We sell strapping and crimp sealers to warehouses and small packers, and our customers want a hand tool to go with them. We need a manual strapping tensioner that pulls a loop of plastic strap tight round a flat-topped carton or pallet load, holds it for sealing and cuts off the surplus.

1. Strap: polypropylene and polyester, 12.7 mm wide, 0.4 to 1.0 mm thick.
2. The joint is crimped with our existing hand sealer, just ahead of the tool. The tool must then come off the closed loop.
3. Tension of at least 2 kN. No step, including cutting and letting go, may need more than 200 N at the hand at that tension.
4. Strong users will pull 250 N. Nothing may break or bend.
5. It must still tighten in tight corners, on hand strokes of 35 degrees.
6. Cutting the tail must not touch the strap that stays on the load.
7. Mass up to 2.6 kg. It must lie in a tool tray 320 mm long and 90 mm wide.
8. Life of 250,000 straps (200 a day for five years). Parts that wear on the strap must be replaceable with ordinary hand tools.
9. Loading docks: damp, dusty, no air or power. It will be dropped 1 m onto concrete and must go on working.
10. Volume is 3,000 a year. Made cost should stay under 130 dollars, with tooling written off over three years.
11. We have turning, milling, grinding, presswork, welding and assembly in house. Outside we can use foundries, die casters, forges, plastics moulders, laser cutters, spring makers, heat treaters, platers and painters.

# The design

**What the hand and the strap ask for**

The handle closes over a rear grip, with its pivot 60 mm behind the nose. The tray would take a lever of almost 260 mm. I use nearly all of it and end the handle 257.5 mm from the pivot. The rear grip reaches as far, so that the closed handle hardly sticks out behind the base. The palm then pulls at about 238 mm. On a 28 mm drum that is 238 / 14 = 17 to 1.

Without friction, 2 kN needs 2,000 x 14 / 238 = 118 N. Bush friction brings this to about 154 N by my estimate. I take 250 N at the hand and 3.3 kN in the strap as the strength case. The hand's torque is then 250 x 0.238 = 60 N m.

**Winding the strap or feeding it**

A toothed feed wheel could drive the upper strap without winding it up. A wheel of 16 mm radius that bites 0.26 mm deep touches only 2 x √(2 x 16 x 0.26) = 5.8 mm of strap. That is too little to carry 3.3 kN on thin strap without tearing it. A slotted drum holds the strap by wrapping it, so I choose the drum.

Its two crossed slots are 3 mm wide and 22 mm deep, with lips rounded to 1.5 mm where the strap folds. The drum is 42CrMo4 at 48 HRC.

**Everything hangs from one wall**

A drum carried at both ends would be stiffer, but the closed loop would trap it. Cutter, drum and gripper therefore project from one side of the frame, over a flat sole, and the tool pulls out sideways.

The strap runs 13.5 mm outside the middle of the drum's large bush, and the bushes are 37.75 mm apart. The large one carries 3.3 x 51.25 / 37.75 = 4.5 kN. On 28 x 10 mm that is 16 MPa. I choose plain cast iron for so slow a swing, but its wear at that pressure isn't shown and belongs in the life test. The other bushes are brass. Rolling bearings would add cost for a slow swing.

**Small steps for tight corners**

The ratchet wheel has 25 teeth, so a step is 14.4 degrees and winds in 3.5 mm of strap. One pawl in the handle drives the wheel; an identical one in the base holds it. A stroke can lose almost one step before the drive pawl catches, and must then turn the wheel a full step for the other to drop in. Any stroke over about 29 degrees therefore gains strap. At 60 N m a tooth face carries about 3.1 kN. Wheel and pawls are 42CrMo4 at 52 HRC.

**A gripper that tightens itself**

The foot must hold the lower strap against 3.3 kN. A spring strong enough to do this alone would fight the hand at every squeeze, even on an empty tool. A round cam has the feed wheel's short contact. I use a flat toothed foot, hinged under a short leg.

The hinge lies 9.6 mm from the shaft and ahead of it, so the strap's pull drags the leg upright and wedges the foot down. On 1.0 mm strap the leg leans 30 degrees, and the clamp is 3.3 / tan 30° = 5.7 kN. Thinner strap wedges harder. Allowing for journal friction, I estimate up to 7.1 kN on the hinge.

The main spring only starts the bite. Its 2.4 mm wire, wound up 40 degrees, gives about 0.75 N m. The foot works against a replaceable plate of hardened 420 stainless.

**One handle, three ranges**

Separate levers for gripper and cutter would add mass and take a hand off the work. The handle swings from 4.3 to 135.8 degrees above level, and the ranges follow one another:

- Above about 25 degrees it only winds, with 110 degrees of free swing.
- Below that its underside presses a roller on the release lever, which lifts the foot by up to 3.5 mm.
- From 15.3 degrees down, a hook on the handle also works the cutter.

**Cutting only the upper strap**

A flat guillotine needs two guides ground to a few hundredths. A rod rocking in a tube gets the same fit from round grinding. The upper strap lies in a 1.5 mm slot through the tube; the lower one passes underneath, in a gap of at least 2.5 mm.

I take 170 MPa as the shear strength of polyester. The edge force is 12.7 x 170 = 2.2 kN, or 12 N m on the 11 mm blade. The blade turns 21 degrees while the handle turns 11, so the hand needs 12 x 21 / 11 / 0.238 = 96 N before friction.

**Making it at 3,000 a year**

Milling the base from a steel block of 311 x 75 x 54 mm would start with 9.9 kg, most of it chips. The cost aim rules that out. The base is sand cast in ductile iron, which stands drops better than grey iron, with a core for the channel. It has 1 degree of draft and stock on the sole and pad. Both walls are bored in one set-up.

The handle is die cast in A380. Three years give 9,000 castings to carry the die, and in iron it would weigh over two and a half times as much. The fork needs a slide and drafted walls.

Leg, foot and release lever are investment cast, with their holes finished afterwards. Shafts, pins and bushes are turned; cutter parts and journals are ground after hardening. Springs and the guide plate come from wire or strip. Base and handle are powder coated with their bores masked.

**Bought parts**

These are M3 screws, two dog-point set screws, spring pins, a coiled pin as the roller's axle, and a 16 mm retaining ring.

**Order of assembly**

1. Press the bushes into the base; screw on the guide plate.
2. Fit the holding pawl, its leaf spring and the blade spring.
3. Join foot, leg and shaft. Place release lever and main spring between the walls, pass the shaft through, wind up the spring and drive the lever's pin.
4. Fit cutter housing, blade and blade lever.
5. Press bushes and nose hook into the handle while the fork is empty and an anvil can back the cheek. Add leaf spring, pawl and wheel.
6. Lower the handle between the walls, push the drum through the wheel and fit the ring.

**Check against the brief**

The model below still lacks the stronger parts (point 4) and a lighter pull on a full drum (point 3). It can't be released without them.

1. Strap sizes: met for room, with slots of 1.5 and 3 mm and 3.5 mm of foot lift. Grip on thin polypropylene is to be tested.
2. Sealing and removal: met for room, as nose and strap side are open. The fit of your sealer at the nose, and the pull that draws the sole from under a strap at 2 kN, are to be tested.
3. Force: missed at the fourth wrap of 1.0 mm strap with the highest friction; otherwise to be tested. With the palm at 208 mm and a 32 mm drum, I estimate 201 N for 2 kN on the bare drum, 186 to 215 N depending on friction, and about 200 N for letting the gripper go. That leaves no margin. A longer handle alone would overhang the base and take the knocks, so handle and rear grip are both 30 mm longer than that, and the drum is 28 mm. On the bare drum 2 kN then takes 201 x 208 / 238 x 28 / 32 = 154 N, 142 to 164 N depending on friction, and about 7% more per wrap. Cutting should take 115 to 130 N, and letting go 200 x 208 / 238 = 175 N. Both are to be tested. Two wraps of 1.0 mm strap bring the drum up to 32 mm, so 2 kN at the highest friction takes 215 x 208 / 238 = 188 N. A third wrap brings it to about 200 N and a fourth to 188 x 36 / 32 = 212 N, which misses the limit. A smaller drum or bushes with less friction, either of which raises the loads in point 4, must be worked out before release, and the pull then tested on the longest loop.
4. 250 N: missed. The handle's fork corner, the foot pin and the pin hole in the gripper shaft would have little margin even with the palm at 208 mm and a 32 mm drum. The longer handle and smaller drum load the pin and the pin hole 238 / 208 x 32 / 28 = 1.31 times as much. The handle's length also bends the fork corner, about 59 mm from the pivot, (238 - 59) / (208 - 59) = 1.2 times as much, so all three must be made stronger before the test. A thicker foot pin needs thicker eyes in leg and foot, and a thicker shaft thins the leg above them, so these four parts must be worked out together. Everything else that the strap loads, from drum to gripper, must be worked out again for 2.5 x 1.31 = 3.3 kN, and for the 2 x 250 / 142 = 3.5 kN that the lowest friction gives.
5. Short strokes: met; two teeth, the most that a stroke needs, span 28.8 degrees.
6. Lower strap: met; the blade stays inside its tube.
7. Mass and size: size is met, at 315 of 320 mm long with the handle down and 80 of 90 mm wide. Mass is about 2.4 of 2.6 kg as drawn, and must be worked out again with the stronger parts of point 4.
8. Life: to be tested; the end of the cutter housing's slot is the most stressed place in the cutter. Replacement is met: blade, foot and guide plate come out with keys, screwdriver, hammer and punch; the drum also needs circlip pliers.
9. Damp and drops: to be tested. Nothing is sealed, and the bearings need oil.
10. Cost: not costed, so the 130 dollars aren't shown to be kept. Parts, assembly and tooling spread over 9,000 tools must be added up before release. The cast base and handle, plain bushes and shared pawl serve it.

Two more trade-offs remain. The ratchet has no release, so once the strap is sealed, only cutting unloads the drum. The handle also sinks onto the roller when let go.

design.py (build123d, millimetres) builds the pieces and their assembly, and ends with product, the parts list, where each made piece names the folder of its shop programs. Its other words: bodies: what moves as one, the first standing still; joins: how the copies of a body hold; joints: a tree, each at 0 in the pose drawn; flexible: thin and springy; stops: copies that meet at the end of a range; followers: pushed along until they touch; springs: their two ends; order: each copy with the way it comes from, and how far; show: about six seconds of the product at work; bends: pressed aside as the other moves; yearly: how many are made in a year; spec: the ratings, loads, sizes and flows of such a product. Part 1 of 2:

FILE: design.py
"""Manual windlass tensioner with cutter, for plastic strap 12.7 wide and up to 1 thick."""
from functools import cache
from math import acos, asin, atan2, cos, degrees, hypot, radians, sin, sqrt, tan

from build123d import *


def polar(r, angle, about=(0, 0)):
    return about[0] + r * cos(radians(angle)), about[1] + r * sin(radians(angle))


def turned(point, angle, about=(0, 0)):
    return polar(hypot(*point), degrees(atan2(point[1], point[0])) + angle, about)


# The three axles, as (x, z); the nose is at x = 0, the strap runs on the -y side
CUTTER, PIVOT, GRIPPER = (16.5, 16.5), (60, 30), (111, 25)
PLAY, JOURNAL = 0.05, 0.09  # on a diameter: running fit; the same in a bush, which closes by 0.04 as it is pressed in

# Base
LENGTH, HALF, REAR_HALF = 311, 21.5, 15
NEAR_IN, FAR_IN, REAR_IN = -14.5, 16.5, 10.5  # inner faces of the walls
NOSE_TOP, PEAK, REAR_TOP, KNEE = (0, 26), (54, 54), (293.5, 40), (159, 27.5)
REST_CORNER, REST_FRONT = (283.5, 28), 300
SOLE, SOLE_END, SOLE_Y, SOLE_TAPER = 6, 126.5, -52, 5
SHELF, PAD_X, PAD_TOP = 5, 84, 9  # the lower strap runs between the shelf and the cutter housing
BOSS, CUTTER_BOSS, PIVOT_BOSS, GRIPPER_BOSS = 1.5, 12, 22, 15.5
SEAT_Y = -22  # milled faces behind the guide plate and the bushes' flanges; the far one lies opposite
RAMP_X, GRIP_FLOOR = 127, 37
POCKET_FLOOR, POCKET_END, POCKET_W = 32.5, 178, 16  # the release lever lands here, which is the handle's lower stop
WINDOW, WINDOW_Y = (44, 8), 11.3  # lets the nose hook pass under the hub
NOSE_SEAT, NOSE_SEAT_AT = (37, 10), (23.5, 11.5)  # milled room for the blade's lever and spring
LUG_R, PAWL_GAP, LEAF_SEAT, GAP_X = 7, 9, 5.3, (82, 124)  # holding pawl's seat
STOP_Z, STOP_W, STOP_Y = 17.5, 8, 11.5  # flat on the pawl's lug, where the release lever's tail lands
CAST_DRAFT, STOCK = 1, 2.5
BAY = (-13.5, 15)  # between the inner ends of the windlass bushes

# Bushes: bore, outside, length, interference, and the flange that each is pressed home against
BIG_BUSH, FAR_BUSH = (28, 36, BAY[0] - SEAT_Y, 0.065, (38, 1.5)), (16, 20, -SEAT_Y - BAY[1], 0.055, (23, 1.5))
FLANGED_BUSH = (12, 16, BAY[0] - SEAT_Y, 0.045, (18, 3))
GRIPPER_BUSH = (12, 16, 7, 0.045)  # pressed flush with its boss; its ends touch nothing
BIG_HUB_BUSH, FAR_HUB_BUSH = (24, 28, 5.5, 0.055), (16, 20, 5.5, 0.055, (22, 6.3))  # the long flange centres the nose hook
SPOT_FACES = BIG_BUSH[4][0] + 1, FAR_BUSH[4][0] + 3

# Handle: x along the bar, y toward its back, from the pivot
POSE, MID_Y = 53, -2.5
BAR_LOW, BAR_TOP, BAR_W, BAR_EDGE = 10, 31, 19, 3
HUB_R, HUB_W, HUB_FACE, HUB_BLEND, HUB_CORNER = 22.5, 21.5, 34, 38, 3
HEEL, NECK = 14, 57.5
DIE_DRAFT = 1.5
BULB = [  # x, low, top, width, radius below, radius above
    (210, BAR_LOW, BAR_TOP, BAR_W, BAR_EDGE, BAR_EDGE), (217, 10, 31.2, 19, 3, 3.5), (224, 10, 32, 19.5, 3.5, 4),
    (231, 10.5, 34.5, 20.5, 4, 5.5), (238, 11.5, 38.5, 21.5, 4.5, 7), (244, 13.5, 42, 21.5, 5, 8), (249, 17, 42.5, 20.5, 5.5, 8.5),
    (253, 21.5, 40.5, 18, 5.5, 7), (256, 26.5, 38, 13, 4.5, 5), (257.5, 30, 35, 6, 2, 2)]
GROOVE = [(67.5, 20.5, 6), (225, 20.5, 6)]
DIMPLE = [(234, 28, 2), (239.5, 21.5, 5), (243.5, 26.5, 9)]
WEB, RECESS_DRAFT = 3, 4
FORK_W, FORK_DRAFT, FORK_ROOF, FORK_STEP, FORK_END, FORK_SEAT = 8.4, 1.3, 26.5, 45, 59.5, 22

# Windlass
HEAD_D, HEAD_Y, HEAD_CHAMFER, HOLLOW_D, HOLLOW_MOUTH = 28, -46, 3, 10, (20, 118)
SLOT_W, SLOT_DEPTH, SLOT_LEAD, SLOT_ANGLE = 3, 22, 3.5, 58
LIP_R = 1.5  # the strap is folded over these edges
LIP_TOP = sqrt(((HEAD_D - JOURNAL) / 2) ** 2 - (SLOT_W / 2 + LIP_R) ** 2)
MOUTH_DEPTH = HOLLOW_MOUTH[0] / 2 / tan(radians(HOLLOW_MOUTH[1] / 2))
STEP_D, FLATS, FLAT_FILLET, TAIL_D, TAIL_Y = 24, 18, 0.5, 16, 28
TAIL_LEAD, WHEEL_LEAD = 1.5, 0.8  # chamfers that find the bushes and the wheel
RING_GROOVE, RING_Y = (15.2, 1.1), 23.6  # DIN 471, for a 16 mm shaft

# Ratchet
TEETH, TIP_R, ROOT_R, TOOTH_LAND, ROOT_FILLET, WHEEL_W = 25, 22, 19, 1.5, 1.05, 8
TOOTH_LEAN, NOSE_GAP = 23, 0.12  # the face is a little steeper than the pawl's swing, so the load can't throw the pawl out
RELIEF_D, RELIEFS = 3.2, (15.4, 15.8)  # holes in the bore's corners, so that only the flats bear
PITCH = 360 / TEETH
PAWL_R, PAWL_ANGLE, PAWL_REACH, PAWL_BOSS = 41, 20.5, 36, 5  # the pin's place on the handle; the nose leads it by PAWL_REACH degrees
HOLD_TURN = POSE - 7 * PITCH  # the holding pawl stands seven teeth behind the drive pawl
PIN_D, PIN_THREAD = 6, (4, 7)
PAWL_PIN = ((PIN_D - PLAY, 17), PIN_THREAD, (3, 1.1), (1, 1.5))  # plain part, thread, relief, slot
PIN_SEAT, PIN_TAPPED = 8, 8.2  # the plain part bears on both sides of the pawl; the thread only keeps the pin in
PIN_SHOULDER, PIN_BOSS = MID_Y - PIN_SEAT, (9, 15.5)  # the boss on the handle's far flank takes the thread
PIN_MOUTH = (11, 10)  # counterbore in the base, for the tools
LEAF_T, LEAF_W, LEAF_RADIUS, LEAF_FOOT, LEAF_HOLE, LEAF_SCREW, LEAF_TOUCH = 0.4, 7, 2, 12, 3.4, 8, 15
HOLD_BEND, DRIVE_BEND = 45, 6
DRIVE_PIN, HOLD_PIN = polar(PAWL_R, PAWL_ANGLE), polar(PAWL_R, PAWL_ANGLE + HOLD_TURN, PIVOT)
hold_tip = turned((-LEAF_TOUCH, PAWL_BOSS), HOLD_TURN, HOLD_PIN)
HOLD_ARM = (hold_tip[1] - LEAF_SEAT) / sin(radians(HOLD_BEND))
HOLD_LEAF_X = hold_tip[0] + HOLD_ARM * cos(radians(HOLD_BEND))
DRIVE_ARM = (FORK_SEAT - LEAF_T - DRIVE_PIN[1] - PAWL_BOSS) / sin(radians(DRIVE_BEND))
DRIVE_LEAF_X = FORK_STEP - 1

# Cutter
HOUSING_D, BLADE_D, HOUSING_Y, HOUSING_NOSE = 18, 11, (-49, 23), (2, 4)
CUT_SLOT, CUT_DEPTH, CUT_LEAD = 1.5, 25, 1
CUT_ROOT_D = 2  # the slot ends in a drilled hole, flush with its lower lip
CUT_ROOT = -HOUSING_Y[0] - CUT_DEPTH + CUT_ROOT_D / 2
HOUSING_SCREW_Y, DOG_SCREW, DOG = -18.5, (6, 10), (4, 3)  # the screw's dog stands in the housing's wall, and takes the cutting torque
BLADE_Y, BLADE_FILLET = (-48.5, 22.5), 3  # the flat runs out in this radius, behind the slot's end
BLADE_FLAT = CUT_DEPTH + HOUSING_Y[0] - BLADE_Y[0]
ARM_D, ARM_Y, ARM_REST = 6, 12.5, -5  # blade lever
ARM_TAIL, ARM_REACH, ARM_TIP = 4.5, 19, 21.3  # its 45 degree bevel crosses its axis at ARM_REACH
ARM_SCREW, ARM_DOG, ARM_SEAT = (4, 8), (2.5, 2), (2.6, 2.3)  # the screw's dog stands in the lever's side
ARM_WINDOW_W, BLADE_SWING = 6.2, 25  # the window's ends stop the blade
ARM_WINDOW_LOW = HOUSING_D / 2 * sin(radians(ARM_REST) - asin(ARM_D / HOUSING_D))
ARM_WINDOW_TOP = HOUSING_D / 2 * sin(radians(ARM_REST + BLADE_SWING) + asin(ARM_D / HOUSING_D))
HOOK_T, HOOK_RING, HOOK_BORE, HOOK_FILLET = 6, 15.5, FAR_HUB_BUSH[4][0] + 0.15, 3.5
HOOK_NOSE, HOOK_ROOT = (*polar(27, 200), 2), (*polar(8, 225), 6.5)  # the nose meets the lever only after the handle has met the roller on the thickest strap
HOOK_PIN, HOOK_PIN_D, HOOK_PIN_SEAT, HOOK_EYE = (21, 12), 6, 5, 7
BAND_T, BAND_W, BAND_FOOT, BAND_SCREW = 0.5, 6, 18.5, 14.5  # the blade's return spring
BAND_R = CUTTER[1] - LEAF_SEAT - BAND_T
BAND_WRAP = 270 - ARM_REST - degrees(asin((ARM_D - PLAY) / 2 / BAND_R))

# Gripper
SHAFT_D, SHAFT_END_D, SHAFT_FAR = 12, 10, 23.5
SHAFT_BLEND = 3  # the journal runs down to the leg's seat in this radius, inside the bush's flange
LEG_Y, LEG_R, LEG_TOE, LEG_EYE = (-49, -25.2), 10, (-10, -7.3, 3.2), 3
HINGE = (-2.4, -9.3)
HINGE_D, HINGE_SHOULDER, NOTCH_ROOF = 4, -45.2, 3.3
FOOT_SCREW = ((HINGE_D - 0.1, 19.8), (3, 3.8), (2.2, 1.1), (1, 1))  # slides through the lugs, and is screwed into the outer one
LEAN = degrees(atan2(-HINGE[0], -HINGE[1]))
OVERRUN = 8  # degrees that the leg can close after the points have met the plate: 0.24 of reach, for 0.17 of play at pin and shaft
NOTCHES, RIBS = [(-44, -36.3), (-32.4, -28)], (-41.8, -30.2)  # the rib over the strap is held closely; the spring lies by the other
LEG_PIN_Y, CROSS_PIN = -34, (4, 18)  # spring pins through leg and lever
PLATE_T, PLATE_RADIUS, PLATE_LIP, PLATE_Y = 1, 1.5, 3.5, -50
PLATE_SCREW, PLATE_TAPPED, PLATE_PLAY = (100, 16.3), 5, 0.5  # only the pad sets the plate's height; both holes have play
FOOT_TOE, FOOT_FLAT, FOOT_HEEL, HEEL_RISE, FOOT_T = -14, 5.2, 7, 1, 2.5  # the heel sweeps up where the strap leaves, and clears the plate as the leg swings
RIB_W, RIB_R = 4, 3
ACROSS, ALONG, POINT = (1.2, 60, 17), (1.5, 90, 16), 0.02  # pitch, angle and count of the grooves that leave sharp points
FOOT_DROP = GRIPPER[1] + HINGE[1] - PAD_TOP - PLATE_T  # the empty foot lies flat on the plate
LEVER_L, LEVER_ANGLE, LEVER_HUB, LEVER_TIP, LEVER_W, LEVER_CRANK = 51, 55.5, 9.5, 5.5, 12, 22
LEVER_Y, LEVER_PIN_Y = (3.5, 14.2), 8.8
TAIL_R, TAIL_ROOT, TAIL_W = 3, 5, 4.5  # the lever's tail lands only after the overrun, and keeps the leg short of dead centre
LEVER_TAIL = turned((HOLD_PIN[0] - GRIPPER[0], STOP_Z + TAIL_R - GRIPPER[1]), -LEVER_ANGLE - OVERRUN)
ROLLER_D, ROLLER_W, AXLE_D = 15, 5, 5
ROLLER_SIZES = (AXLE_D + 0.4, ROLLER_D, ROLLER_W, 0.5)  # the bore clears the coiled pin as it springs open
SLEEVE = (12.2, 14.2, 16.5)
# Torsion springs: wire, coil radius, pitch, degrees wound (negative is clockwise), first leg, last leg
MAIN_SPRING, MAIN_SPRING_Y = (2.4, 8.75, 2.55, -1969, 25.8, 26), -12
FOOT_SPRING, FOOT_SPRING_Y = (0.5, 2.5, 0.55, 1597, 8, 6), -36.8

# Travel of handle and gripper, between their stops
reach = hypot(PIVOT[0] - CUTTER[0], PIVOT[1] - CUTTER[1])
HANDLE_UP = 180 + degrees(atan2(PIVOT[1] - CUTTER[1], PIVOT[0] - CUTTER[0]) - asin((BAR_TOP + HOUSING_D / 2) / reach))
LEVER_DOWN = degrees(asin((POCKET_FLOOR + ROLLER_D / 2 - GRIPPER[1]) / LEVER_L))
LIFT = LEVER_ANGLE - LEVER_DOWN
low = polar(LEVER_L, LEVER_DOWN, (GRIPPER[0] - PIVOT[0], GRIPPER[1] - PIVOT[1]))
HANDLE_DOWN = degrees(atan2(low[1], low[0]) - asin((BAR_LOW - ROLLER_D / 2) / hypot(*low)))
LEG_FLAT = hypot(*HINGE) * cos(radians(LEAN + LIFT)) + FOOT_DROP - FOOT_T - 0.1

LOW = (Align.CENTER, Align.CENTER, Align.MIN)


def level(y):
    """Pieces on an axle are built along z, which points to the strap side: this is their plane at y."""
    return Plane.XY.offset(-y)


def side(y):
    return Plane.XZ.offset(-y)


def point(centre, y):
    return [centre[0], y, centre[1]]


def belt(circles):
    """The outline round circles (x, y, r), given anticlockwise."""
    ways = [degrees(atan2(b[1] - a[1], b[0] - a[0]) - acos((a[2] - b[2]) / hypot(b[0] - a[0], b[1] - a[1])))
            for a, b in zip(circles, circles[1:] + circles[:1])]
    edges = []
    for k, (a, b) in enumerate(zip(circles, circles[1:] + circles[:1])):
        turn = (ways[k] - ways[k - 1]) % 360
        edges.append(Edge.make_three_point_arc(*(polar(a[2], ways[k] - turn * t, a) for t in (1, 0.5, 0))))
        edges.append(Edge.make_line(polar(a[2], ways[k], a), polar(b[2], ways[k], b)))
    return Face(Wire(edges))


def rounded(corners):
    """A face from corners (x, y, radius)."""
    with BuildSketch() as sketch:
        Polygon(*[c[:2] for c in corners], align=None)
        for x, y, r in corners:
            if r:
                fillet(sketch.vertices().sort_by_distance((x, y, 0))[0], r)
    face = sketch.face()
    return face if face.normal_at().Z > 0 else -face


def lathe(outline):
    """A solid of revolution about z, from (diameter, z)."""
    with BuildPart() as part:
        with BuildSketch(Plane.XZ):
            Polygon(*[(d / 2, z) for d, z in outline], align=None)
        revolve()
    return part.part


def bore(plane, d, depth, point=False):
    """The room of a hole, from the plane along its normal."""
    tip = depth + point * d / 2 / tan(radians(70))
    return plane * lathe([(0, 0), (d, 0), (d, depth), (0, tip)])


def sole_outline(x0, y0, y1, r):
    """Plan of sole and pad: they narrow toward the strap side."""
    a, b = ((-HALF - y) * tan(radians(SOLE_TAPER)) for y in (y0, y1))
    return rounded([(x0 + a, y0, 0), (x0 + b, y1, r[0]), (SOLE_END - b, y1, r[1]), (SOLE_END - a, y0, 0)])


@cache
def make_channel():
    """The room between the walls, which the sand core forms."""
    slope = (KNEE[1] + STOCK) / (KNEE[0] - SOLE_END)
    with BuildPart() as channel:
        with BuildSketch(side(0)):
            add(rounded([(-20, SOLE, 0), (RAMP_X, SOLE, 3), (RAMP_X + (GRIP_FLOOR - SOLE) / slope, GRIP_FLOOR, 8),
                         (LENGTH + 20, GRIP_FLOOR, 0), (LENGTH + 20, 80, 0), (-20, 80, 0)]))
        extrude(amount=HALF, both=True)
        with BuildSketch():
            add(rounded([(-20, NEAR_IN, 0), (POCKET_END + 5, NEAR_IN, 100), (LENGTH + 20, 1 - REAR_IN, 0),
                         (LENGTH + 20, REAR_IN - 2, 0), (POCKET_END + 5, FAR_IN, 100), (-20, FAR_IN, 0)]))
        extrude(amount=80, mode=Mode.INTERSECT)
        fillet([e for e in channel.edges() if e.center().Z <= GRIP_FLOOR + 0.1 and e.bounding_box().size.X > 0.1], 2.5)
        with BuildPart() as pocket:
            with BuildSketch(Plane.XY.offset(POCKET_FLOOR)), Locations((POCKET_END - 20, MID_Y)):
                RectangleRounded(40, POCKET_W, 4)
            extrude(amount=10, taper=-3)
            fillet(pocket.edges().group_by(Axis.Z)[0], 2)
        with BuildSketch(side(0)):
            half = [(LUG_R + 4, 0, 0), (LUG_R + 4, SOLE, 0), (LUG_R, SOLE, 2.5), (LUG_R, HOLD_PIN[1] + LUG_R, LUG_R - 0.5)]
            add(rounded([(HOLD_PIN[0] + x, z, r) for x, z, r in half] + [(HOLD_PIN[0] - x, z, r) for x, z, r in half[::-1]]))
        extrude(amount=HALF, both=True, mode=Mode.SUBTRACT)
    return channel.part


@cache
def make_base_blank():
    """The outside of the casting, parted at y = 0, with stock under the sole and on the pad."""
    with BuildPart() as blank:
        with BuildSketch(side(0)):
            add(rounded([(0, -STOCK, 0), (SOLE_END + 0.5, -STOCK, 0), (*KNEE, 4), (*REST_CORNER, 2), (REST_FRONT + 1, -STOCK, 2),
                         (LENGTH + 1.5, -STOCK, 2), (*REAR_TOP, 2.5), (*PEAK, 30), (*NOSE_TOP, 9)]))
        extrude(amount=HALF, both=True, taper=CAST_DRAFT)
        with BuildSketch(Plane.XY.offset(-5)):
            add(rounded([(-5, -HALF, 0), (KNEE[0] + 8, -HALF, 100), (LENGTH + 5, 0.5 - REAR_HALF, 0),
                         (LENGTH + 5, REAR_HALF - 0.5, 0), (KNEE[0] + 8, HALF, 100), (-5, HALF, 0)]))
        extrude(amount=70, mode=Mode.INTERSECT)
        flanks = [f for f in blank.faces() if abs(f.normal_at().Y) > 0.9]
        fillet([e for f in flanks for e in f.edges() if sum(e in g.edges() for g in flanks) == 1], 1.2)
        for x0, top, radii in ((0.8, SHELF, (6, 4)), (PAD_X, PAD_TOP + STOCK - 0.3, (2, 4))):
            with BuildPart() as shelf:
                with BuildSketch(Plane.YZ):
                    fall = (-HALF - SOLE_Y) * tan(radians(CAST_DRAFT))
                    Polygon((SOLE_Y, 0.4 + fall - STOCK), (-HALF + 2, 0.4 - STOCK), (-HALF + 2, top), (SOLE_Y, top - fall), align=None)
                extrude(amount=SOLE_END + 1)
                extrude(Pos(Z=-5) * sole_outline(x0, -HALF + 2, SOLE_Y, radii), 20, mode=Mode.INTERSECT)
                if top == SHELF:
                    crown = shelf.faces().sort_by(Axis.Z)[-1]
                    fillet([e for e in crown.edges() if e.center().Y < -HALF], 1.5)
        for at, r in ((CUTTER, CUTTER_BOSS), (PIVOT, PIVOT_BOSS)):
            with BuildSketch(side(-HALF + 1)), Locations(at):
                Circle(r + 1)
            extrude(amount=BOSS + 1, taper=30)
        with BuildSketch(side(-HALF + 1)):
            with Locations(GRIPPER):
                Circle(GRIPPER_BOSS)
                Rectangle(2 * GRIPPER_BOSS, GRIPPER[1] - SOLE, align=(Align.CENTER, Align.MAX))
        extrude(amount=-HALF + 1 - SEAT_Y + STOCK - 0.5, taper=2)
        for at, r in ((CUTTER, CUTTER_BOSS), (PIVOT, FAR_BUSH[1] / 2 + 4), (GRIPPER, GRIPPER_BUSH[1] / 2 + 4)):
            with BuildSketch(side(HALF - 1)), Locations(at):
                Circle(r + 1)
            extrude(amount=-BOSS - 1, taper=30)
    return blank.part


def make_base():
    with BuildPart() as base:
        add(make_base_blank())
        add(make_channel(), mode=Mode.SUBTRACT)
        split(bisect_by=Plane.XY)
        with Locations((PAD_X - 1, SEAT_Y, PAD_TOP)):
            Box(50, 40, 40, align=(Align.MIN, Align.MAX, Align.MIN), mode=Mode.SUBTRACT)
        with BuildSketch(Plane.XY.offset(LEAF_SEAT)), Locations((sum(GAP_X) / 2, MID_Y)):
            SlotOverall(GAP_X[1] - GAP_X[0] + 4, PAWL_GAP)
        extrude(amount=20, mode=Mode.SUBTRACT)
        with BuildSketch(), Locations((PIVOT[0], WINDOW_Y)):
            SlotOverall(*WINDOW)
        extrude(amount=SOLE + 2, mode=Mode.SUBTRACT)
        with BuildSketch(Plane.XY.offset(LEAF_SEAT)), Locations(NOSE_SEAT_AT):
            SlotOverall(*NOSE_SEAT)
        extrude(amount=PEAK[1], mode=Mode.SUBTRACT)
        with BuildSketch(Plane.XY.offset(STOP_Z)), Locations((HOLD_PIN[0], (MID_Y + STOP_Y) / 2)):
            SlotCenterToCenter(STOP_Y - MID_Y, STOP_W, rotation=90)
        extrude(amount=LUG_R, mode=Mode.SUBTRACT)
        for d, way in zip(SPOT_FACES, (1, -1)):
            with BuildSketch(side(way * SEAT_Y)), Locations(PIVOT):
                Circle(d / 2)
            extrude(amount=way * BOSS, mode=Mode.SUBTRACT)
        for at, near, far in ((CUTTER, HOUSING_D, HOUSING_D), (PIVOT, BIG_BUSH[1], FAR_BUSH[1]), (GRIPPER, FLANGED_BUSH[1], GRIPPER_BUSH[1])):
            for d, way in ((near, 1), (far, -1)):
                with BuildSketch(side(0)), Locations(at):
                    Circle(d / 2)
                extrude(amount=way * (HALF + 3), mode=Mode.SUBTRACT)
        pin = Plane((HOLD_PIN[0], HALF, HOLD_PIN[1]), z_dir=(0, -1, 0))
        for d, depth in (PIN_MOUTH, (PIN_D, HALF - PIN_SHOULDER), (PIN_THREAD[0], HALF - PIN_SHOULDER + PIN_TAPPED)):
            add(bore(pin, d, depth), mode=Mode.SUBTRACT)
        for x, y in ((HOLD_LEAF_X + LEAF_SCREW, MID_Y), (CUTTER[0] + BAND_SCREW, ARM_Y)):
            add(bore(Plane((x, y, 0)), 3, SOLE), mode=Mode.SUBTRACT)
        add(bore(Plane(point(PLATE_SCREW, SEAT_Y), z_dir=(0, 1, 0)), 3, PLATE_TAPPED), mode=Mode.SUBTRACT)
        add(bore(Plane((CUTTER[0], HOUSING_SCREW_Y, 0)), DOG_SCREW[0], CUTTER[1]), mode=Mode.SUBTRACT)
    return base.part

def make_guide_plate():
    """Wear plate under the foot, turned up behind the strap's edge."""
    with BuildPart() as plate:
        with BuildSketch(Plane.YZ.offset(PAD_X)):
            top, face = GRIPPER[1] + GRIPPER_BOSS, SEAT_Y - PLATE_T
            add(rounded([(SOLE_Y, PAD_TOP, 0), (SEAT_Y, PAD_TOP, PLATE_RADIUS + PLATE_T), (SEAT_Y, top + 1, 0), (face, top + 1, 0),
                         (face, PAD_TOP + PLATE_T, PLATE_RADIUS), (SOLE_Y, PAD_TOP + PLATE_T, 0)]))
        extrude(amount=SOLE_END - PAD_X)
        with BuildSketch(side(SEAT_Y)):
            add(plate_upstand())
        extrude(amount=40, mode=Mode.INTERSECT)
        with BuildSketch():
            add(rounded(plate_plan() + [(SOLE_END, SEAT_Y, 0), (PAD_X, SEAT_Y, 0)]))
        extrude(amount=50, mode=Mode.INTERSECT)
    return plate.part

def plate_upstand():
    """The upright part of the guide plate, as seen from the strap side."""
    left, lip = GRIPPER[0] - GRIPPER_BOSS, PAD_TOP + PLATE_LIP
    with BuildSketch() as upstand:
        add(rounded([(PAD_X, PAD_TOP, 0), (SOLE_END, PAD_TOP, 0), (SOLE_END, GRIPPER[1], 0), (left, GRIPPER[1], 0), (left, lip, 2), (PAD_X, lip, 0)]))
        with Locations(GRIPPER):
            Circle(GRIPPER_BOSS)
            Circle(FLANGED_BUSH[4][0] / 2 + PLATE_PLAY, mode=Mode.SUBTRACT)
        with Locations(PLATE_SCREW):
            Circle(1.5 + PLATE_PLAY, mode=Mode.SUBTRACT)
    return upstand.face()


def plate_plan():
    """Corners of the guide plate's flat part, from the bend round to the bend."""
    bend, inset = SEAT_Y - PLATE_T - PLATE_RADIUS, (-HALF - PLATE_Y) * tan(radians(SOLE_TAPER))
    return [(PAD_X, bend, 0), (PAD_X + inset, PLATE_Y, 2), (SOLE_END - inset, PLATE_Y, 3), (SOLE_END, bend, 0)]


def bush_outline(d, outside, length, tight, flange=None):
    outside += tight
    end = [(outside, length), (flange[0], length), (flange[0], length + flange[1])] if flange else [(outside, length - 0.3), (outside - 0.6, length)]
    return [(d, 0), (outside - 0.6, 0), (outside, 0.6), *end, (d, end[-1][1])]


def make_bush(sizes):
    return lathe(bush_outline(*sizes))


def smoothed(rows):
    """The rows, with one more on a smooth curve between each two."""
    before, after = ([2 * a - b for a, b in zip(*pair)] for pair in (rows[:2], rows[:-3:-1]))
    runs = zip([before, *rows], rows, rows[1:], [*rows[2:], after])
    return [row for run in runs for row in (run[1], [(9 * (b + c) - a - d) / 16 for a, b, c, d in zip(*run)])] + rows[-1:]


def bar_section(x, low, top, width, r_low, r_top):
    half, lean = width / 2, width / 2 * tan(radians(DIE_DRAFT))
    return Plane.YZ.offset(x) * rounded([(low, 0, 0), (low + lean, -half, r_low), (top - lean, -half, r_top),
                                         (top, 0, 0), (top - lean, half, r_top), (low + lean, half, r_low)])


def make_fork_slot():
    """The room for wheel and drive pawl, drawn out toward the underside."""
    with BuildPart() as slot:
        with BuildSketch():
            add(rounded([(-40, -40, 0), (FORK_END + 1.5, -40, 0), (FORK_END, FORK_ROOF, 1), (FORK_END - 3, FORK_ROOF, 1),
                         (FORK_END - 3.3, FORK_SEAT, 0.8), (FORK_STEP, FORK_SEAT, 0.8), (FORK_STEP - 1, FORK_ROOF, 2), (-40, FORK_ROOF, 0)]))
        extrude(amount=10, both=True)
        with BuildSketch(Plane.YZ):
            roof, mouth = FORK_W / 2, FORK_W / 2 + (FORK_ROOF + 40) * tan(radians(FORK_DRAFT))
            Polygon((-40, -mouth), (FORK_ROOF + 1, -roof), (FORK_ROOF + 1, roof), (-40, mouth), align=None)
        extrude(amount=70, both=True, mode=Mode.INTERSECT)
        fillet([e for e in slot.edges() if e.center().X > -39 and e.center().Y > -39 and e.bounding_box().size.Z < 1.6], 0.6)
    return slot.part


@cache
def make_handle_blank():
    """The outside of the die casting, parted at z = 0."""
    front = degrees(atan2(BAR_TOP, HUB_CORNER) + acos(HUB_R / hypot(BAR_TOP, HUB_CORNER)))
    apex = polar(HUB_R / cos(radians(270 - front) / 2), (270 + front) / 2)
    outline = rounded([(HUB_CORNER, BAR_TOP, 5), (*apex, HUB_R), (HEEL, -HUB_R, 10), (NECK, BAR_LOW, 3),
                       (BULB[1][0], BAR_LOW, 0), (BULB[1][0], BAR_TOP, 0)])
    with BuildPart() as blank:
        extrude(outline, BAR_W / 2, both=True, taper=DIE_DRAFT)
        fillet([e for e in blank.edges() if abs(abs(e.center().Z) - BAR_W / 2) < 0.01 and e.center().X < BULB[0][0]], BAR_EDGE)
        split(bisect_by=Plane.YZ.offset(BULB[0][0]), keep=Keep.BOTTOM)
        loft([bar_section(*row) for row in smoothed(BULB)])
        with BuildPart() as hub:
            extrude(outline, HUB_W / 2, both=True, taper=DIE_DRAFT)
            fillet([e for e in hub.edges() if abs(abs(e.center().Z) - HUB_W / 2) < 0.01 and e.center().X < BULB[0][0]], BAR_EDGE)
            blend = [(2 * (HUB_FACE + k * (HUB_BLEND - HUB_FACE)), (HUB_W - k * (HUB_W - BAR_W)) / 2) for k in (0, 4)]
            add(lathe([(0, HUB_W / 2), *blend, *[(d, -z) for d, z in blend[::-1]], (0, -HUB_W / 2)]), mode=Mode.INTERSECT)
        with BuildSketch(Plane((*DRIVE_PIN, 0), x_dir=(1, 0, 0), z_dir=(0, 1, 0))):
            r, top, foot = PIN_BOSS[0] / 2, PIN_BOSS[1], BAR_W / 2 + 0.3
            add(rounded([(0, top, 0), (0, PIN_SEAT, 0), (r + 4, PIN_SEAT, 0), (r + 0.4, foot, 1), (r, top, 1)]))
        revolve(axis=Axis((*DRIVE_PIN, 0), (0, 0, 1)))
        for circles, floor in ((GROOVE, 3), (DIMPLE, 1)):
            with BuildPart(mode=Mode.PRIVATE) as recess:
                depth = (BAR_W - WEB) / 2
                grow = lambda z: (z - BAR_W / 2) * tan(radians(RECESS_DRAFT))
                loft([Pos(Z=z) * belt([(x, y, r + grow(z)) for x, y, r in circles]) for z in (WEB / 2, HUB_W / 2 + 1)])
                fillet(recess.edges().group_by(Axis.Z)[0], floor)
            add([recess.part, recess.part.mirror(Plane.XY)], mode=Mode.SUBTRACT)
    return blank.part


def make_handle():
    with BuildPart() as handle:
        add(make_handle_blank())
        add(make_fork_slot(), mode=Mode.SUBTRACT)
        add(bore(Plane.XY, BIG_HUB_BUSH[1], HUB_W), mode=Mode.SUBTRACT)
        add(bore(-Plane.XY, FAR_HUB_BUSH[1], HUB_W), mode=Mode.SUBTRACT)
        add(bore(Plane((*HOOK_PIN, -HUB_W / 2)), HOOK_PIN_D, HOOK_PIN_SEAT), mode=Mode.SUBTRACT)
        pin = Plane((*DRIVE_PIN, HUB_W), z_dir=(0, 0, -1))
        add([bore(pin, PIN_D, HUB_W + PIN_SEAT), bore(pin, PIN_THREAD[0], 2 * HUB_W)], mode=Mode.SUBTRACT)
        add(bore(Plane((DRIVE_LEAF_X + LEAF_SCREW, FORK_SEAT, 0), z_dir=(0, 1, 0)), 3, 5.5), mode=Mode.SUBTRACT)
    return handle.part


def windlass_outline(stock=0):
    """Diameters and z, from the tail to the head; stock is left on the journals for grinding."""
    tail, step, head = (d - JOURNAL + stock for d in (TAIL_D, STEP_D, HEAD_D))
    wheel, end = -MID_Y - WHEEL_W / 2, -HEAD_Y
    return [(tail - 2 * TAIL_LEAD, -TAIL_Y), (tail, TAIL_LEAD - TAIL_Y), (tail, wheel), (step - 2 * WHEEL_LEAD, wheel), (step, wheel + WHEEL_LEAD),
            (step, -BAY[0]), (head - 1, -BAY[0]), (head, 0.5 - BAY[0]), (head, end - HEAD_CHAMFER), (head - 2 * HEAD_CHAMFER, end)]


def slot_mouth():
    """Rounds both lips of a slot that opens toward +y, from its root at z = 0."""
    with BuildSketch() as half:
        with Locations((0, LIP_TOP - LIP_R)):
            Rectangle(SLOT_W / 2 + LIP_R, 2 * LIP_R, align=Align.MIN)
        with Locations((SLOT_W / 2 + LIP_R, LIP_TOP - LIP_R)):
            Circle(LIP_R, mode=Mode.SUBTRACT)
    with BuildPart() as mouth:
        extrude(half.sketch, SLOT_DEPTH, dir=(0, 0, 1))
        mirror(about=Plane.YZ)
        revolve(half.face(), Axis.Y, 180)
    return mouth.part


def make_windlass():
    end = -HEAD_Y
    with BuildPart() as windlass:
        add(lathe([(0, -TAIL_Y), *windlass_outline(), (0, end)]))
        with BuildSketch(level(RING_Y)):
            Circle(TAIL_D)
            Circle(RING_GROOVE[0] / 2, mode=Mode.SUBTRACT)
        extrude(amount=-RING_GROOVE[1], mode=Mode.SUBTRACT)
        with BuildSketch(Plane.YZ), Locations((0, -MID_Y)), GridLocations(FLATS + 10, 0, 2, 1):
            RectangleRounded(10, WHEEL_W + 2 * FLAT_FILLET, FLAT_FILLET)
        extrude(amount=STEP_D, both=True, mode=Mode.SUBTRACT)
        add(bore(Plane((0, 0, end), z_dir=(0, 0, -1)), HOLLOW_D, SLOT_DEPTH - 2, point=True), mode=Mode.SUBTRACT)
        add(lathe([(0, end), (HOLLOW_MOUTH[0], end), (0, end - MOUTH_DEPTH)]), mode=Mode.SUBTRACT)
        root = end - SLOT_DEPTH + SLOT_W / 2
        half = [(SLOT_W / 2, root), (SLOT_W / 2, end - SLOT_LEAD), (SLOT_W / 2 + SLOT_LEAD, end)]
        for plane in (Plane.XZ, Plane.YZ):
            with BuildSketch(plane):
                Polygon(*half, *[(-x, z) for x, z in half[::-1]], align=None)
                with Locations((0, root)):
                    Circle(SLOT_W / 2)
            extrude(amount=HEAD_D, both=True, mode=Mode.SUBTRACT)
        with Locations((0, 0, root)), PolarLocations(0, 4):
            add(slot_mouth(), mode=Mode.SUBTRACT)
    return windlass.part


def wheel_outline():
    """Saw teeth; one face stands at the drive pawl's nose."""
    first = POSE + PAWL_ANGLE + PAWL_REACH - SLOT_ANGLE
    tip = TOOTH_LEAN - degrees(asin(ROOT_R / TIP_R * sin(radians(TOOTH_LEAN))))
    tooth = [(ROOT_R, 0, ROOT_FILLET), (TIP_R, tip, 0), (TIP_R, tip + TOOTH_LAND, 0)]
    return rounded([(*polar(r, first + k * PITCH + a), radius) for k in range(TEETH) for r, a, radius in tooth])


def wheel_bore():
    with BuildSketch() as hole:
        Circle(STEP_D / 2 + 0.15)
        Rectangle(2 * STEP_D, FLATS + 0.2, mode=Mode.INTERSECT)
        fillet(hole.vertices(), 1.6)
    return hole.face()


def make_ratchet_wheel():
    with BuildPart() as wheel:
        with BuildSketch():
            add(wheel_outline())
            add(wheel_bore(), mode=Mode.SUBTRACT)
        extrude(amount=WHEEL_W / 2, both=True)
        chamfer(wheel.faces().sort_by(Axis.Z)[-1].inner_wires()[0].edges(), WHEEL_LEAD)
        with GridLocations(*RELIEFS, 2, 2):
            Hole(RELIEF_D / 2)
    return wheel.part


def pawl_outline():
    """About its pin, as it lies in the handle with its nose in a tooth gap."""
    nose, centre = PAWL_ANGLE + PAWL_REACH, (NOSE_GAP - DRIVE_PIN[0], -DRIVE_PIN[1])
    root = polar(ROOT_R, nose, centre)
    crest = polar((PAWL_BOSS - root[1]) / sin(radians(nose + TOOTH_LEAN)), nose + TOOTH_LEAN, root)
    with BuildSketch() as pawl:
        add(rounded([(0, PAWL_BOSS, 0), (*crest, 0.3), (*root, ROOT_FILLET), (*polar(6, 5, root), 6), (*polar(PAWL_BOSS, 252), 0), (0, 0, 0)]))
        Circle(PAWL_BOSS)
    return pawl.face()


def make_pawl():
    with BuildPart() as pawl:
        extrude(pawl_outline(), WHEEL_W / 2, both=True)
        Hole((PIN_D + 0.2) / 2)
    return pawl.part


def pin_outline(plain, thread):
    """The shoulder is at z = 0, the thread beyond it."""
    (d, length), (screw, end) = plain, thread
    return [(d - 0.8, -length), (d, 0.4 - length), (d, 0), (screw, 0), (screw, end - 0.5), (screw - 1, end)]


def make_threaded_pin(plain, thread, relief, slot):
    with BuildPart() as pin:
        add(lathe([(0, -plain[1]), *pin_outline(plain, thread), (0, thread[1])]))
        with BuildSketch():
            Circle(plain[0])
            Circle(relief[0] / 2, mode=Mode.SUBTRACT)
        extrude(amount=relief[1], mode=Mode.SUBTRACT)
        with Locations((0, 0, -plain[1])):
            Box(2 * plain[0], *slot, align=LOW, mode=Mode.SUBTRACT)
    return pin.part


def make_leaf(arm, angle):
    """A leaf spring: its foot lies on z = 0 along +x, its arm rises toward -x."""
    tip = polar(arm, 180 - angle)
    with BuildPart() as leaf:
        with BuildSketch(Plane.XZ):
            add(rounded([(LEAF_FOOT, 0, 0), (LEAF_FOOT, LEAF_T, 0), (LEAF_T * tan(radians(angle / 2)), LEAF_T, LEAF_RADIUS),
                         (*polar(LEAF_T, 90 - angle, tip), 0), (*tip, 0), (0, 0, LEAF_RADIUS + LEAF_T)]))
        extrude(amount=LEAF_W / 2, both=True)
        add(bore(Plane((LEAF_SCREW, 0, 0)), LEAF_HOLE, LEAF_T), mode=Mode.SUBTRACT)
    return leaf.part


def make_blade_spring():
    """Its foot lies on z = 0 along +x; it curls round the cutter housing, and its end presses on the blade lever."""
    centre = (0, BAND_R + BAND_T)
    with BuildPart() as band:
        with BuildSketch(Plane.XZ):
            with BuildLine():
                inner, outer = (CenterArc(centre, r, -90, -BAND_WRAP) for r in (BAND_R, BAND_R + BAND_T))
                Polyline(inner @ 0, (BAND_FOOT, BAND_T), (BAND_FOOT, 0), outer @ 0)
                Line(inner @ 1, outer @ 1)
            make_face()
        extrude(amount=BAND_W / 2, both=True)
        add(bore(Plane((BAND_SCREW, 0, 0)), LEAF_HOLE, BAND_T), mode=Mode.SUBTRACT)
    return band.part


def hook_outline():
    """A ring with an eye for its pin, and a finger whose round nose rocks the blade."""
    with BuildSketch() as hook:
        add([belt([(0, 0, HOOK_RING), (*HOOK_PIN, HOOK_EYE)]), belt([HOOK_ROOT, HOOK_NOSE])])
        fillet(hook.vertices().sort_by_distance((*HOOK_ROOT[:2], 0))[:2], HOOK_FILLET)
    return hook.face()


def make_nose_hook():
    with BuildPart() as hook:
        extrude(hook_outline(), -HOOK_T)
        Hole(HOOK_BORE / 2)
        with Locations(HOOK_PIN):
            Hole(HOOK_PIN_D / 2)
    return hook.part


def housing_outline(stock=0):
    d, (near, far) = HOUSING_D - PLAY + stock, (-y for y in HOUSING_Y)
    return [(d - 1, far), (d, far + 0.5), (d, near - HOUSING_NOSE[1]), (d - stock - 2 * HOUSING_NOSE[0], near)]


def make_cutter_housing():
    """The lower lip of the slot, on the nose side, is the fixed edge of the shear."""
    near, far = (-y for y in HOUSING_Y)
    with BuildPart() as housing:
        add(lathe([(BLADE_D, far), *housing_outline(), (BLADE_D, near)]))
        with BuildSketch(Plane.YZ):
            Polygon((0, CUT_ROOT), (CUT_SLOT, CUT_ROOT), (CUT_SLOT, near - CUT_LEAD), (CUT_SLOT + CUT_LEAD, near),
                    (-CUT_LEAD, near), (0, near - CUT_LEAD), align=None)
            with Locations((CUT_ROOT_D / 2, CUT_ROOT)):
                Circle(CUT_ROOT_D / 2)
        extrude(amount=HOUSING_D, both=True, mode=Mode.SUBTRACT)
        ease = CUT_SLOT / 2 + CUT_LEAD  # eases the lips where the strap runs in and out
        with BuildSketch(level(HOUSING_Y[0])), Locations((0, CUT_SLOT / 2)), GridLocations(HOUSING_D, 0, 2, 1):
            RegularPolygon(ease, 4)
        extrude(amount=ease - CUT_DEPTH, mode=Mode.SUBTRACT)
        with Locations((0, CUT_SLOT / 2, near - CUT_DEPTH + ease)), PolarLocations(HOUSING_D / 2, 2):
            Cone(ease, 0, ease, rotation=(0, -90, 0), align=LOW, mode=Mode.SUBTRACT)
        with BuildSketch(Plane.YZ), Locations(((ARM_WINDOW_LOW + ARM_WINDOW_TOP) / 2, -ARM_Y)):
            SlotOverall(ARM_WINDOW_TOP - ARM_WINDOW_LOW, ARM_WINDOW_W)
        extrude(amount=HOUSING_D, mode=Mode.SUBTRACT)
        add(bore(Plane((0, 0, -HOUSING_SCREW_Y), z_dir=(0, -1, 0)), DOG[0], HOUSING_D), mode=Mode.SUBTRACT)
    return housing.part


def blade_outline(stock=0):
    d, (near, far) = BLADE_D - PLAY + stock, (-y for y in BLADE_Y)
    return [(d - 1, far), (d, far + 0.5), (d, near - 0.5), (d - 1, near)]


def make_blade():
    """The ground flat meets the ground rod in a wedge of 74 degrees, which is the cutting edge."""
    near, far = (-y for y in BLADE_Y)
    with BuildPart() as blade:
        add(lathe([(0, far), *blade_outline(), (0, near)]))
        with BuildSketch(Plane.YZ), Locations((CUT_SLOT, near)):
            RectangleRounded(BLADE_D, 2 * (BLADE_FLAT + BLADE_FILLET), BLADE_FILLET, align=(Align.MAX, Align.CENTER))
        extrude(amount=BLADE_D, both=True, mode=Mode.SUBTRACT)
        add(bore(Plane((*polar(-BLADE_D, ARM_REST), -ARM_Y), z_dir=(*polar(1, ARM_REST), 0)), ARM_D, 2 * BLADE_D), mode=Mode.SUBTRACT)
        add(bore(Plane.XY.offset(far), 4, -ARM_Y - far), mode=Mode.SUBTRACT)
    return blade.part


def make_blade_lever():
    """Along z; the bevel faces -y, and the screw's seat +x."""
    d = ARM_D - PLAY
    with BuildPart() as lever:
        add(lathe([(0, -ARM_TAIL), (d - 0.8, -ARM_TAIL), (d, 0.4 - ARM_TAIL), (d, ARM_TIP), (0, ARM_TIP)]))
        split(bisect_by=Plane((0, 0, ARM_REACH), z_dir=(0, 1, -1)))
        add(bore(Plane((d / 2, 0, 0), z_dir=(-1, 0, 0)), *ARM_SEAT, point=True), mode=Mode.SUBTRACT)
    return lever.part


def shaft_outline(stock=0):
    """Diameters and z; the blend lies between the third and the fourth."""
    d, end, near, seat = SHAFT_D - JOURNAL + stock, SHAFT_END_D - PLAY + stock, -LEG_Y[0], -LEG_Y[1]
    run = sqrt(SHAFT_BLEND ** 2 - (SHAFT_BLEND - (d - end) / 2) ** 2)
    return [(d - 1, -SHAFT_FAR), (d, 0.5 - SHAFT_FAR), (d, seat - run), (end, seat), (end, near - 0.5), (end - 1, near)]


def cross_hole(y, angle):
    return bore(Plane((*polar(-20, angle), -y), z_dir=(*polar(1, angle), 0)), CROSS_PIN[0], 40)


def make_gripper_shaft():
    outline = [(d / 2, z) for d, z in shaft_outline()]
    with BuildPart() as shaft:
        with BuildSketch(Plane.XZ):
            with BuildLine():
                Polyline(*outline[3:], (0, -LEG_Y[0]), (0, -SHAFT_FAR), *outline[:3])
                RadiusArc(*outline[2:4], SHAFT_BLEND)
            make_face()
        revolve()
        add([cross_hole(LEG_PIN_Y, 0), cross_hole(LEVER_PIN_Y, LEVER_ANGLE + 90)], mode=Mode.SUBTRACT)
    return shaft.part


def make_leg_blank():
    with BuildPart() as leg:
        with BuildSketch(level(LEG_Y[1])) as outline:
            add(belt([(0, 0, LEG_R), LEG_TOE, (*HINGE, LEG_EYE)]))
            with Locations(Pos(*polar(LEG_FLAT, LIFT - 90)) * Rot(Z=LIFT)):  # clears the lifted foot
                Rectangle(40, 10, align=(Align.CENTER, Align.MAX), mode=Mode.SUBTRACT)
            fillet(outline.vertices().sort_by_distance((LEG_R, -3, 0))[0], 4)
        extrude(amount=LEG_Y[1] - LEG_Y[0])
        chamfer(leg.edges().group_by(Axis.Z)[-1], 0.5)
    return leg.part


def leg_notches():
    """Room for the foot's ribs and its spring."""
    roof = [polar(20, angle - LEAN, polar(NOTCH_ROOF, 90 - LEAN, HINGE)) for angle in (0, 180)]
    with BuildPart() as notches:
        for near, far in NOTCHES:
            with BuildSketch(level(far)):
                Polygon(*roof, *[(x, -40) for x, _ in roof[::-1]], align=None)
            extrude(amount=far - near)
        fillet([e for e in notches.edges() if e.center().Y > -15 and e.length > 30], 0.5)
    return notches.part

def make_gripper_leg():
    with BuildPart() as leg:
        add(make_leg_blank())
        add(leg_notches(), mode=Mode.SUBTRACT)
        Hole(SHAFT_END_D / 2, -SOLE_Y)
        with Locations(HINGE):
            Hole(FOOT_SCREW[1][0] / 2, -SOLE_Y)
            Hole(HINGE_D / 2, -HINGE_SHOULDER)
        add(cross_hole(LEG_PIN_Y, 0), mode=Mode.SUBTRACT)
    return leg.part

def make_foot_blank(stock=0):
    """About its pin. The ribs enter the leg's notches."""
    top = FOOT_T - FOOT_DROP
    with BuildPart() as foot:
        with BuildSketch(level(LEG_Y[1])):
            add(rounded([(FOOT_TOE, -FOOT_DROP - stock, 0), (FOOT_FLAT - stock * (FOOT_HEEL - FOOT_FLAT) / HEEL_RISE, -FOOT_DROP - stock, 0),
                         (FOOT_HEEL, HEEL_RISE - FOOT_DROP, 0), (FOOT_HEEL, top, 0.5), (FOOT_TOE, top, 0.5)]))
        extrude(amount=LEG_Y[1] - LEG_Y[0])
        with BuildSketch(*[level(y) for y in RIBS]):
            add(belt([(0, 0, RIB_R), (FOOT_TOE + 3.2, 0, 2), (FOOT_TOE + 2.2, top - 0.5, 1), (RIB_R - 1, top - 0.5, 1)]))
        extrude(amount=RIB_W / 2, both=True)
        fillet([e for e in foot.edges(Select.NEW) if abs(e.center().Y - top) < 0.01], 0.5)
    return foot.part


def groove_depth(pitch, angle):
    return (pitch - POINT) / 2 / tan(radians(angle / 2))


def make_gripper_foot():
    middle = ((FOOT_TOE + FOOT_FLAT) / 2, -FOOT_DROP, -sum(LEG_Y) / 2)
    with BuildPart() as foot:
        add(make_foot_blank())
        Hole(HINGE_D / 2, -SOLE_Y)
        for (pitch, angle, count), x_dir, z_dir in ((ACROSS, (1, 0, 0), (0, 0, 1)), (ALONG, (0, 0, -1), (1, 0, 0))):
            with BuildSketch(Plane(middle, x_dir, z_dir)), GridLocations(pitch, 0, count, 1):
                Polygon(((POINT - pitch) / 2, 0), ((pitch - POINT) / 2, 0), (0, groove_depth(pitch, angle)), align=None)
            extrude(amount=LEG_Y[1] - LEG_Y[0], both=True, mode=Mode.SUBTRACT)
    return foot.part


def make_lever_blank():
    """Along x from the shaft. The arm is cranked past the main spring; the spring's leg lies under the crank."""
    near, far = MID_Y - LEVER_W / 2, MID_Y + LEVER_W / 2
    with BuildPart() as lever:
        extrude(belt([(0, 0, LEVER_HUB), (LEVER_L, 0, LEVER_TIP)]), HALF, both=True)
        with BuildSketch(Plane.XZ):
            add(rounded([(x, -y, r) for x, y, r in [
                (-12, LEVER_Y[0], 0), (LEVER_CRANK, LEVER_Y[0], 1), (LEVER_CRANK, near, 1.5), (LEVER_L + 9, near, 0),
                (LEVER_L + 9, far, 0), (LEVER_CRANK + 14, far, 5), (LEVER_CRANK - 4, LEVER_Y[1], 5), (-12, LEVER_Y[1], 0)]]))
            with Locations((LEVER_L, -MID_Y)):
                RectangleRounded(ROLLER_D + 6, ROLLER_W + 0.5, 1, mode=Mode.SUBTRACT)
        extrude(amount=LEVER_HUB + 1, both=True, mode=Mode.INTERSECT)
        with BuildSketch(level(LEVER_Y[1])) as tail:
            Circle(LEVER_HUB)
            add(belt([(0, 0, TAIL_ROOT), (*LEVER_TAIL, TAIL_R)]))
            fillet([v for v in tail.vertices() if v.X < 0 and hypot(v.X, v.Y) < LEVER_HUB + 0.1], 1.5)
        extrude(amount=TAIL_W)
    return lever.part


def make_release_lever():
    with BuildPart() as lever:
        add(make_lever_blank())
        Hole(SHAFT_D / 2)
        with Locations((LEVER_L, 0)):
            Hole(AXLE_D / 2)
        add(cross_hole(LEVER_PIN_Y, 90), mode=Mode.SUBTRACT)
    return lever.part


def tube_outline(d, outside, length, edge=0.3):
    return [(d, 0), (outside - 2 * edge, 0), (outside, edge), (outside, length - edge), (outside - 2 * edge, length), (d, length)]


def make_roller():
    return lathe(tube_outline(*ROLLER_SIZES))


def make_sleeve():
    return lathe(tube_outline(*SLEEVE))


def spring_path(wire, r, pitch, wound, first, last):
    """First leg, coil and last leg. The coil starts at (r, 0, 0), and advances along -z if it is wound clockwise."""
    coil = Edge.make_helix(pitch, abs(wound) / 360 * pitch, r).rotate(Axis.X, 0 if wound > 0 else 180)
    into, out = (Vector((coil % t).X, (coil % t).Y).normalized() for t in (0, 1))
    return [Edge.make_line(coil @ 0 - into * first, coil @ 0), coil, Edge.make_line(coil @ 1, coil @ 1 + out * last)]


def make_torsion_spring(sizes):
    with BuildPart() as spring:
        first, coil, last = spring_path(*sizes)
        for edge, start in ((first, first), (coil, first), (last, last)):
            with BuildSketch(Plane(edge @ 0, z_dir=start % 0)):
                Circle(sizes[0] / 2)
            sweep(path=edge, is_frenet=True)
    return spring.part


def make_spring_pin(d, length):
    """ISO 8752 or ISO 8750, as driven."""
    return lathe(tube_outline(0.6 * d, d, length, 0.08 * d))


def make_screw(d, length, head, key):
    with BuildPart() as screw:
        add(lathe([(0, -length), (0.8 * d, -length), (d, 0.1 * d - length), (d, 0), *head, (0, head[-1][1])]))
        with BuildSketch(Plane.XY.offset(head[-1][1])):
            RegularPolygon(key / 2, 6, major_radius=False)
        extrude(amount=-0.6 * key, mode=Mode.SUBTRACT)
    return screw.part


def make_dog_screw(sizes, tip):
    """ISO 4028. The shoulder is at z = 0, the dog beyond it."""
    (d, length), (dog, reach) = sizes, tip
    top = reach - length
    with BuildPart() as screw:
        add(lathe([(0, top), (0.8 * d, top), (d, top + 0.1 * d), (d, -0.1 * d), (0.8 * d, 0), (dog - PLAY, 0), (dog - PLAY, reach), (0, reach)]))
        with BuildSketch(Plane.XY.offset(top)):
            RegularPolygon(d / 4, 6, major_radius=False)
        extrude(amount=0.6 * d, mode=Mode.SUBTRACT)
    return screw.part


def make_retaining_ring():
    """DIN 471, 16 x 1."""
    with BuildPart() as ring:
        with BuildSketch():
            with Locations((0, -0.5)):
                Circle(9.3)
            with GridLocations(4.6, 0, 2, 1), Locations((0, 9.3)):
                Circle(2)
                Circle(0.85, mode=Mode.SUBTRACT)
            Circle(RING_GROOVE[0] / 2, mode=Mode.SUBTRACT)
            Rectangle(1, 12, align=(Align.CENTER, Align.MIN), mode=Mode.SUBTRACT)
        extrude(amount=-1)
    return ring.part


def at(centre, y=0, turn=0):
    """Lays a piece's z axis on an axle, with its origin at y, turned anticlockwise as seen from the strap side."""
    return Pos(centre[0], y, centre[1]) * Rot(90, 0, 0) * Rot(0, 0, turn)


FOOT_PIN, ROLLER = (GRIPPER[0] + HINGE[0], GRIPPER[1] + HINGE[1]), polar(LEVER_L, LEVER_ANGLE, GRIPPER)
hub = at(PIVOT, MID_Y, POSE)
drive_leaf, hold_leaf = hub * Pos(DRIVE_LEAF_X, FORK_SEAT) * Rot(90, 0, 0), Pos(HOLD_LEAF_X, MID_Y, LEAF_SEAT)
main_spring, foot_spring = at(GRIPPER, MAIN_SPRING_Y, 270), at(FOOT_PIN, FOOT_SPRING_Y, 273.2)
band = Pos(CUTTER[0], ARM_Y, LEAF_SEAT)

if __name__ == "__main__":
    pawl, pawl_pin = make_pawl(), make_threaded_pin(*PAWL_PIN)
    cross_pin = Pos(Z=-CROSS_PIN[1] / 2) * make_spring_pin(*CROSS_PIN)
    leaf_screw = make_screw(3, 5, [(5.5, 0), (5.5, 3)], 2.5)
    assembly = Compound(children=[
        Location() * make_base(),  # Base-1
        Location() * make_guide_plate(),  # Guide plate-1
        at(PLATE_SCREW, SEAT_Y - PLATE_T) * make_screw(3, 5, [(5.7, 0), (5.7, 0.25), (4.8, 1), (2.6, 1.65)], 2),  # Plate screw-1
        at(PIVOT, BAY[0]) * make_bush(BIG_BUSH),  # Large windlass bush-1
        at(PIVOT, BAY[1]) * Rot(180, 0, 0) * make_bush(FAR_BUSH),  # Small windlass bush-1
        at(GRIPPER, BAY[0]) * make_bush(FLANGED_BUSH),  # Flanged gripper bush-1
        at(GRIPPER, HALF + BOSS - GRIPPER_BUSH[2]) * Rot(180, 0, 0) * make_bush(GRIPPER_BUSH),  # Plain gripper bush-1
        hub * make_handle(),  # Handle-1
        hub * Pos(Z=HUB_W / 2 - BIG_HUB_BUSH[2]) * make_bush(BIG_HUB_BUSH),  # Large handle bush-1
        hub * Rot(180, 0, 0) * Pos(Z=HUB_W / 2 - FAR_HUB_BUSH[2]) * make_bush(FAR_HUB_BUSH),  # Small handle bush-1
        hub * Pos(Z=-HUB_W / 2) * make_nose_hook(),  # Nose hook-1
        hub * Pos(*HOOK_PIN, HOOK_PIN_SEAT - HUB_W / 2) * Rot(180, 0, 0) * make_spring_pin(HOOK_PIN_D, 10),  # Hook pin-1
        at(PIVOT, 0, SLOT_ANGLE) * make_windlass(),  # Windlass-1
        at(PIVOT, MID_Y, SLOT_ANGLE) * make_ratchet_wheel(),  # Ratchet wheel-1
        at(PIVOT, RING_Y) * make_retaining_ring(),  # Retaining ring-1
        hub * Pos(*DRIVE_PIN) * pawl,  # Pawl-1
        at(HOLD_PIN, MID_Y, HOLD_TURN) * pawl,  # Pawl-2
        hub * Pos(*DRIVE_PIN, -PIN_SEAT) * Rot(180, 0, 0) * pawl_pin,  # Pawl pin-1
        at(HOLD_PIN, PIN_SHOULDER) * pawl_pin,  # Pawl pin-2
        drive_leaf * make_leaf(DRIVE_ARM, DRIVE_BEND),  # Drive leaf spring-1
        hold_leaf * make_leaf(HOLD_ARM, HOLD_BEND),  # Holding leaf spring-1
        *[leaf * Pos(LEAF_SCREW, 0, LEAF_T) * leaf_screw for leaf in (drive_leaf, hold_leaf)],  # Leaf screw
        band * make_blade_spring(),  # Blade spring-1
        band * Pos(BAND_SCREW, 0, BAND_T) * leaf_screw,  # Leaf screw-3
        at(CUTTER) * make_cutter_housing(),  # Cutter housing-1
        Pos(CUTTER[0], HOUSING_SCREW_Y, CUTTER[1] - (HOUSING_D - PLAY) / 2) * make_dog_screw(DOG_SCREW, DOG),  # Housing screw-1
        at(CUTTER) * make_blade(),  # Blade-1
        at(CUTTER, ARM_Y, ARM_REST) * Rot(0, 90, 0) * make_blade_lever(),  # Blade lever-1
        at(CUTTER, ARM_Y + (ARM_D - PLAY) / 2) * make_dog_screw(ARM_SCREW, ARM_DOG),  # Blade screw-1
        at(GRIPPER) * make_gripper_shaft(),  # Gripper shaft-1
        at(GRIPPER) * make_gripper_leg(),  # Gripper leg-1
        at(GRIPPER, LEG_PIN_Y) * Rot(0, 90, 0) * cross_pin,  # Leg pin-1
        at(FOOT_PIN) * make_gripper_foot(),  # Gripper foot-1
        at(FOOT_PIN, HINGE_SHOULDER) * make_threaded_pin(*FOOT_SCREW),  # Foot pin-1
        foot_spring * make_torsion_spring(FOOT_SPRING),  # Foot spring-1
        at(GRIPPER, 0, LEVER_ANGLE) * make_release_lever(),  # Release lever-1
        at(GRIPPER, LEVER_PIN_Y, LEVER_ANGLE + 90) * Rot(0, 90, 0) * cross_pin,  # Lever pin-1
        at(ROLLER, MID_Y + ROLLER_W / 2) * make_roller(),  # Roller-1
        at(ROLLER, MID_Y + LEVER_W / 2) * make_spring_pin(AXLE_D, LEVER_W),  # Roller axle-1
        at(GRIPPER, LEVER_Y[0] - 0.2) * make_sleeve(),  # Spring sleeve-1
        main_spring * make_torsion_spring(MAIN_SPRING),  # Main spring-1
    ])


def made(name, material, finish, **more):
    return {name: {"folder": name.lower().replace(" ", "_"), "material": material, "finish": finish, **more}}


def thread(male, d, pitch, start, end):
    return {"male": male, "d": d, "pitch": pitch, "from": start, "to": end}
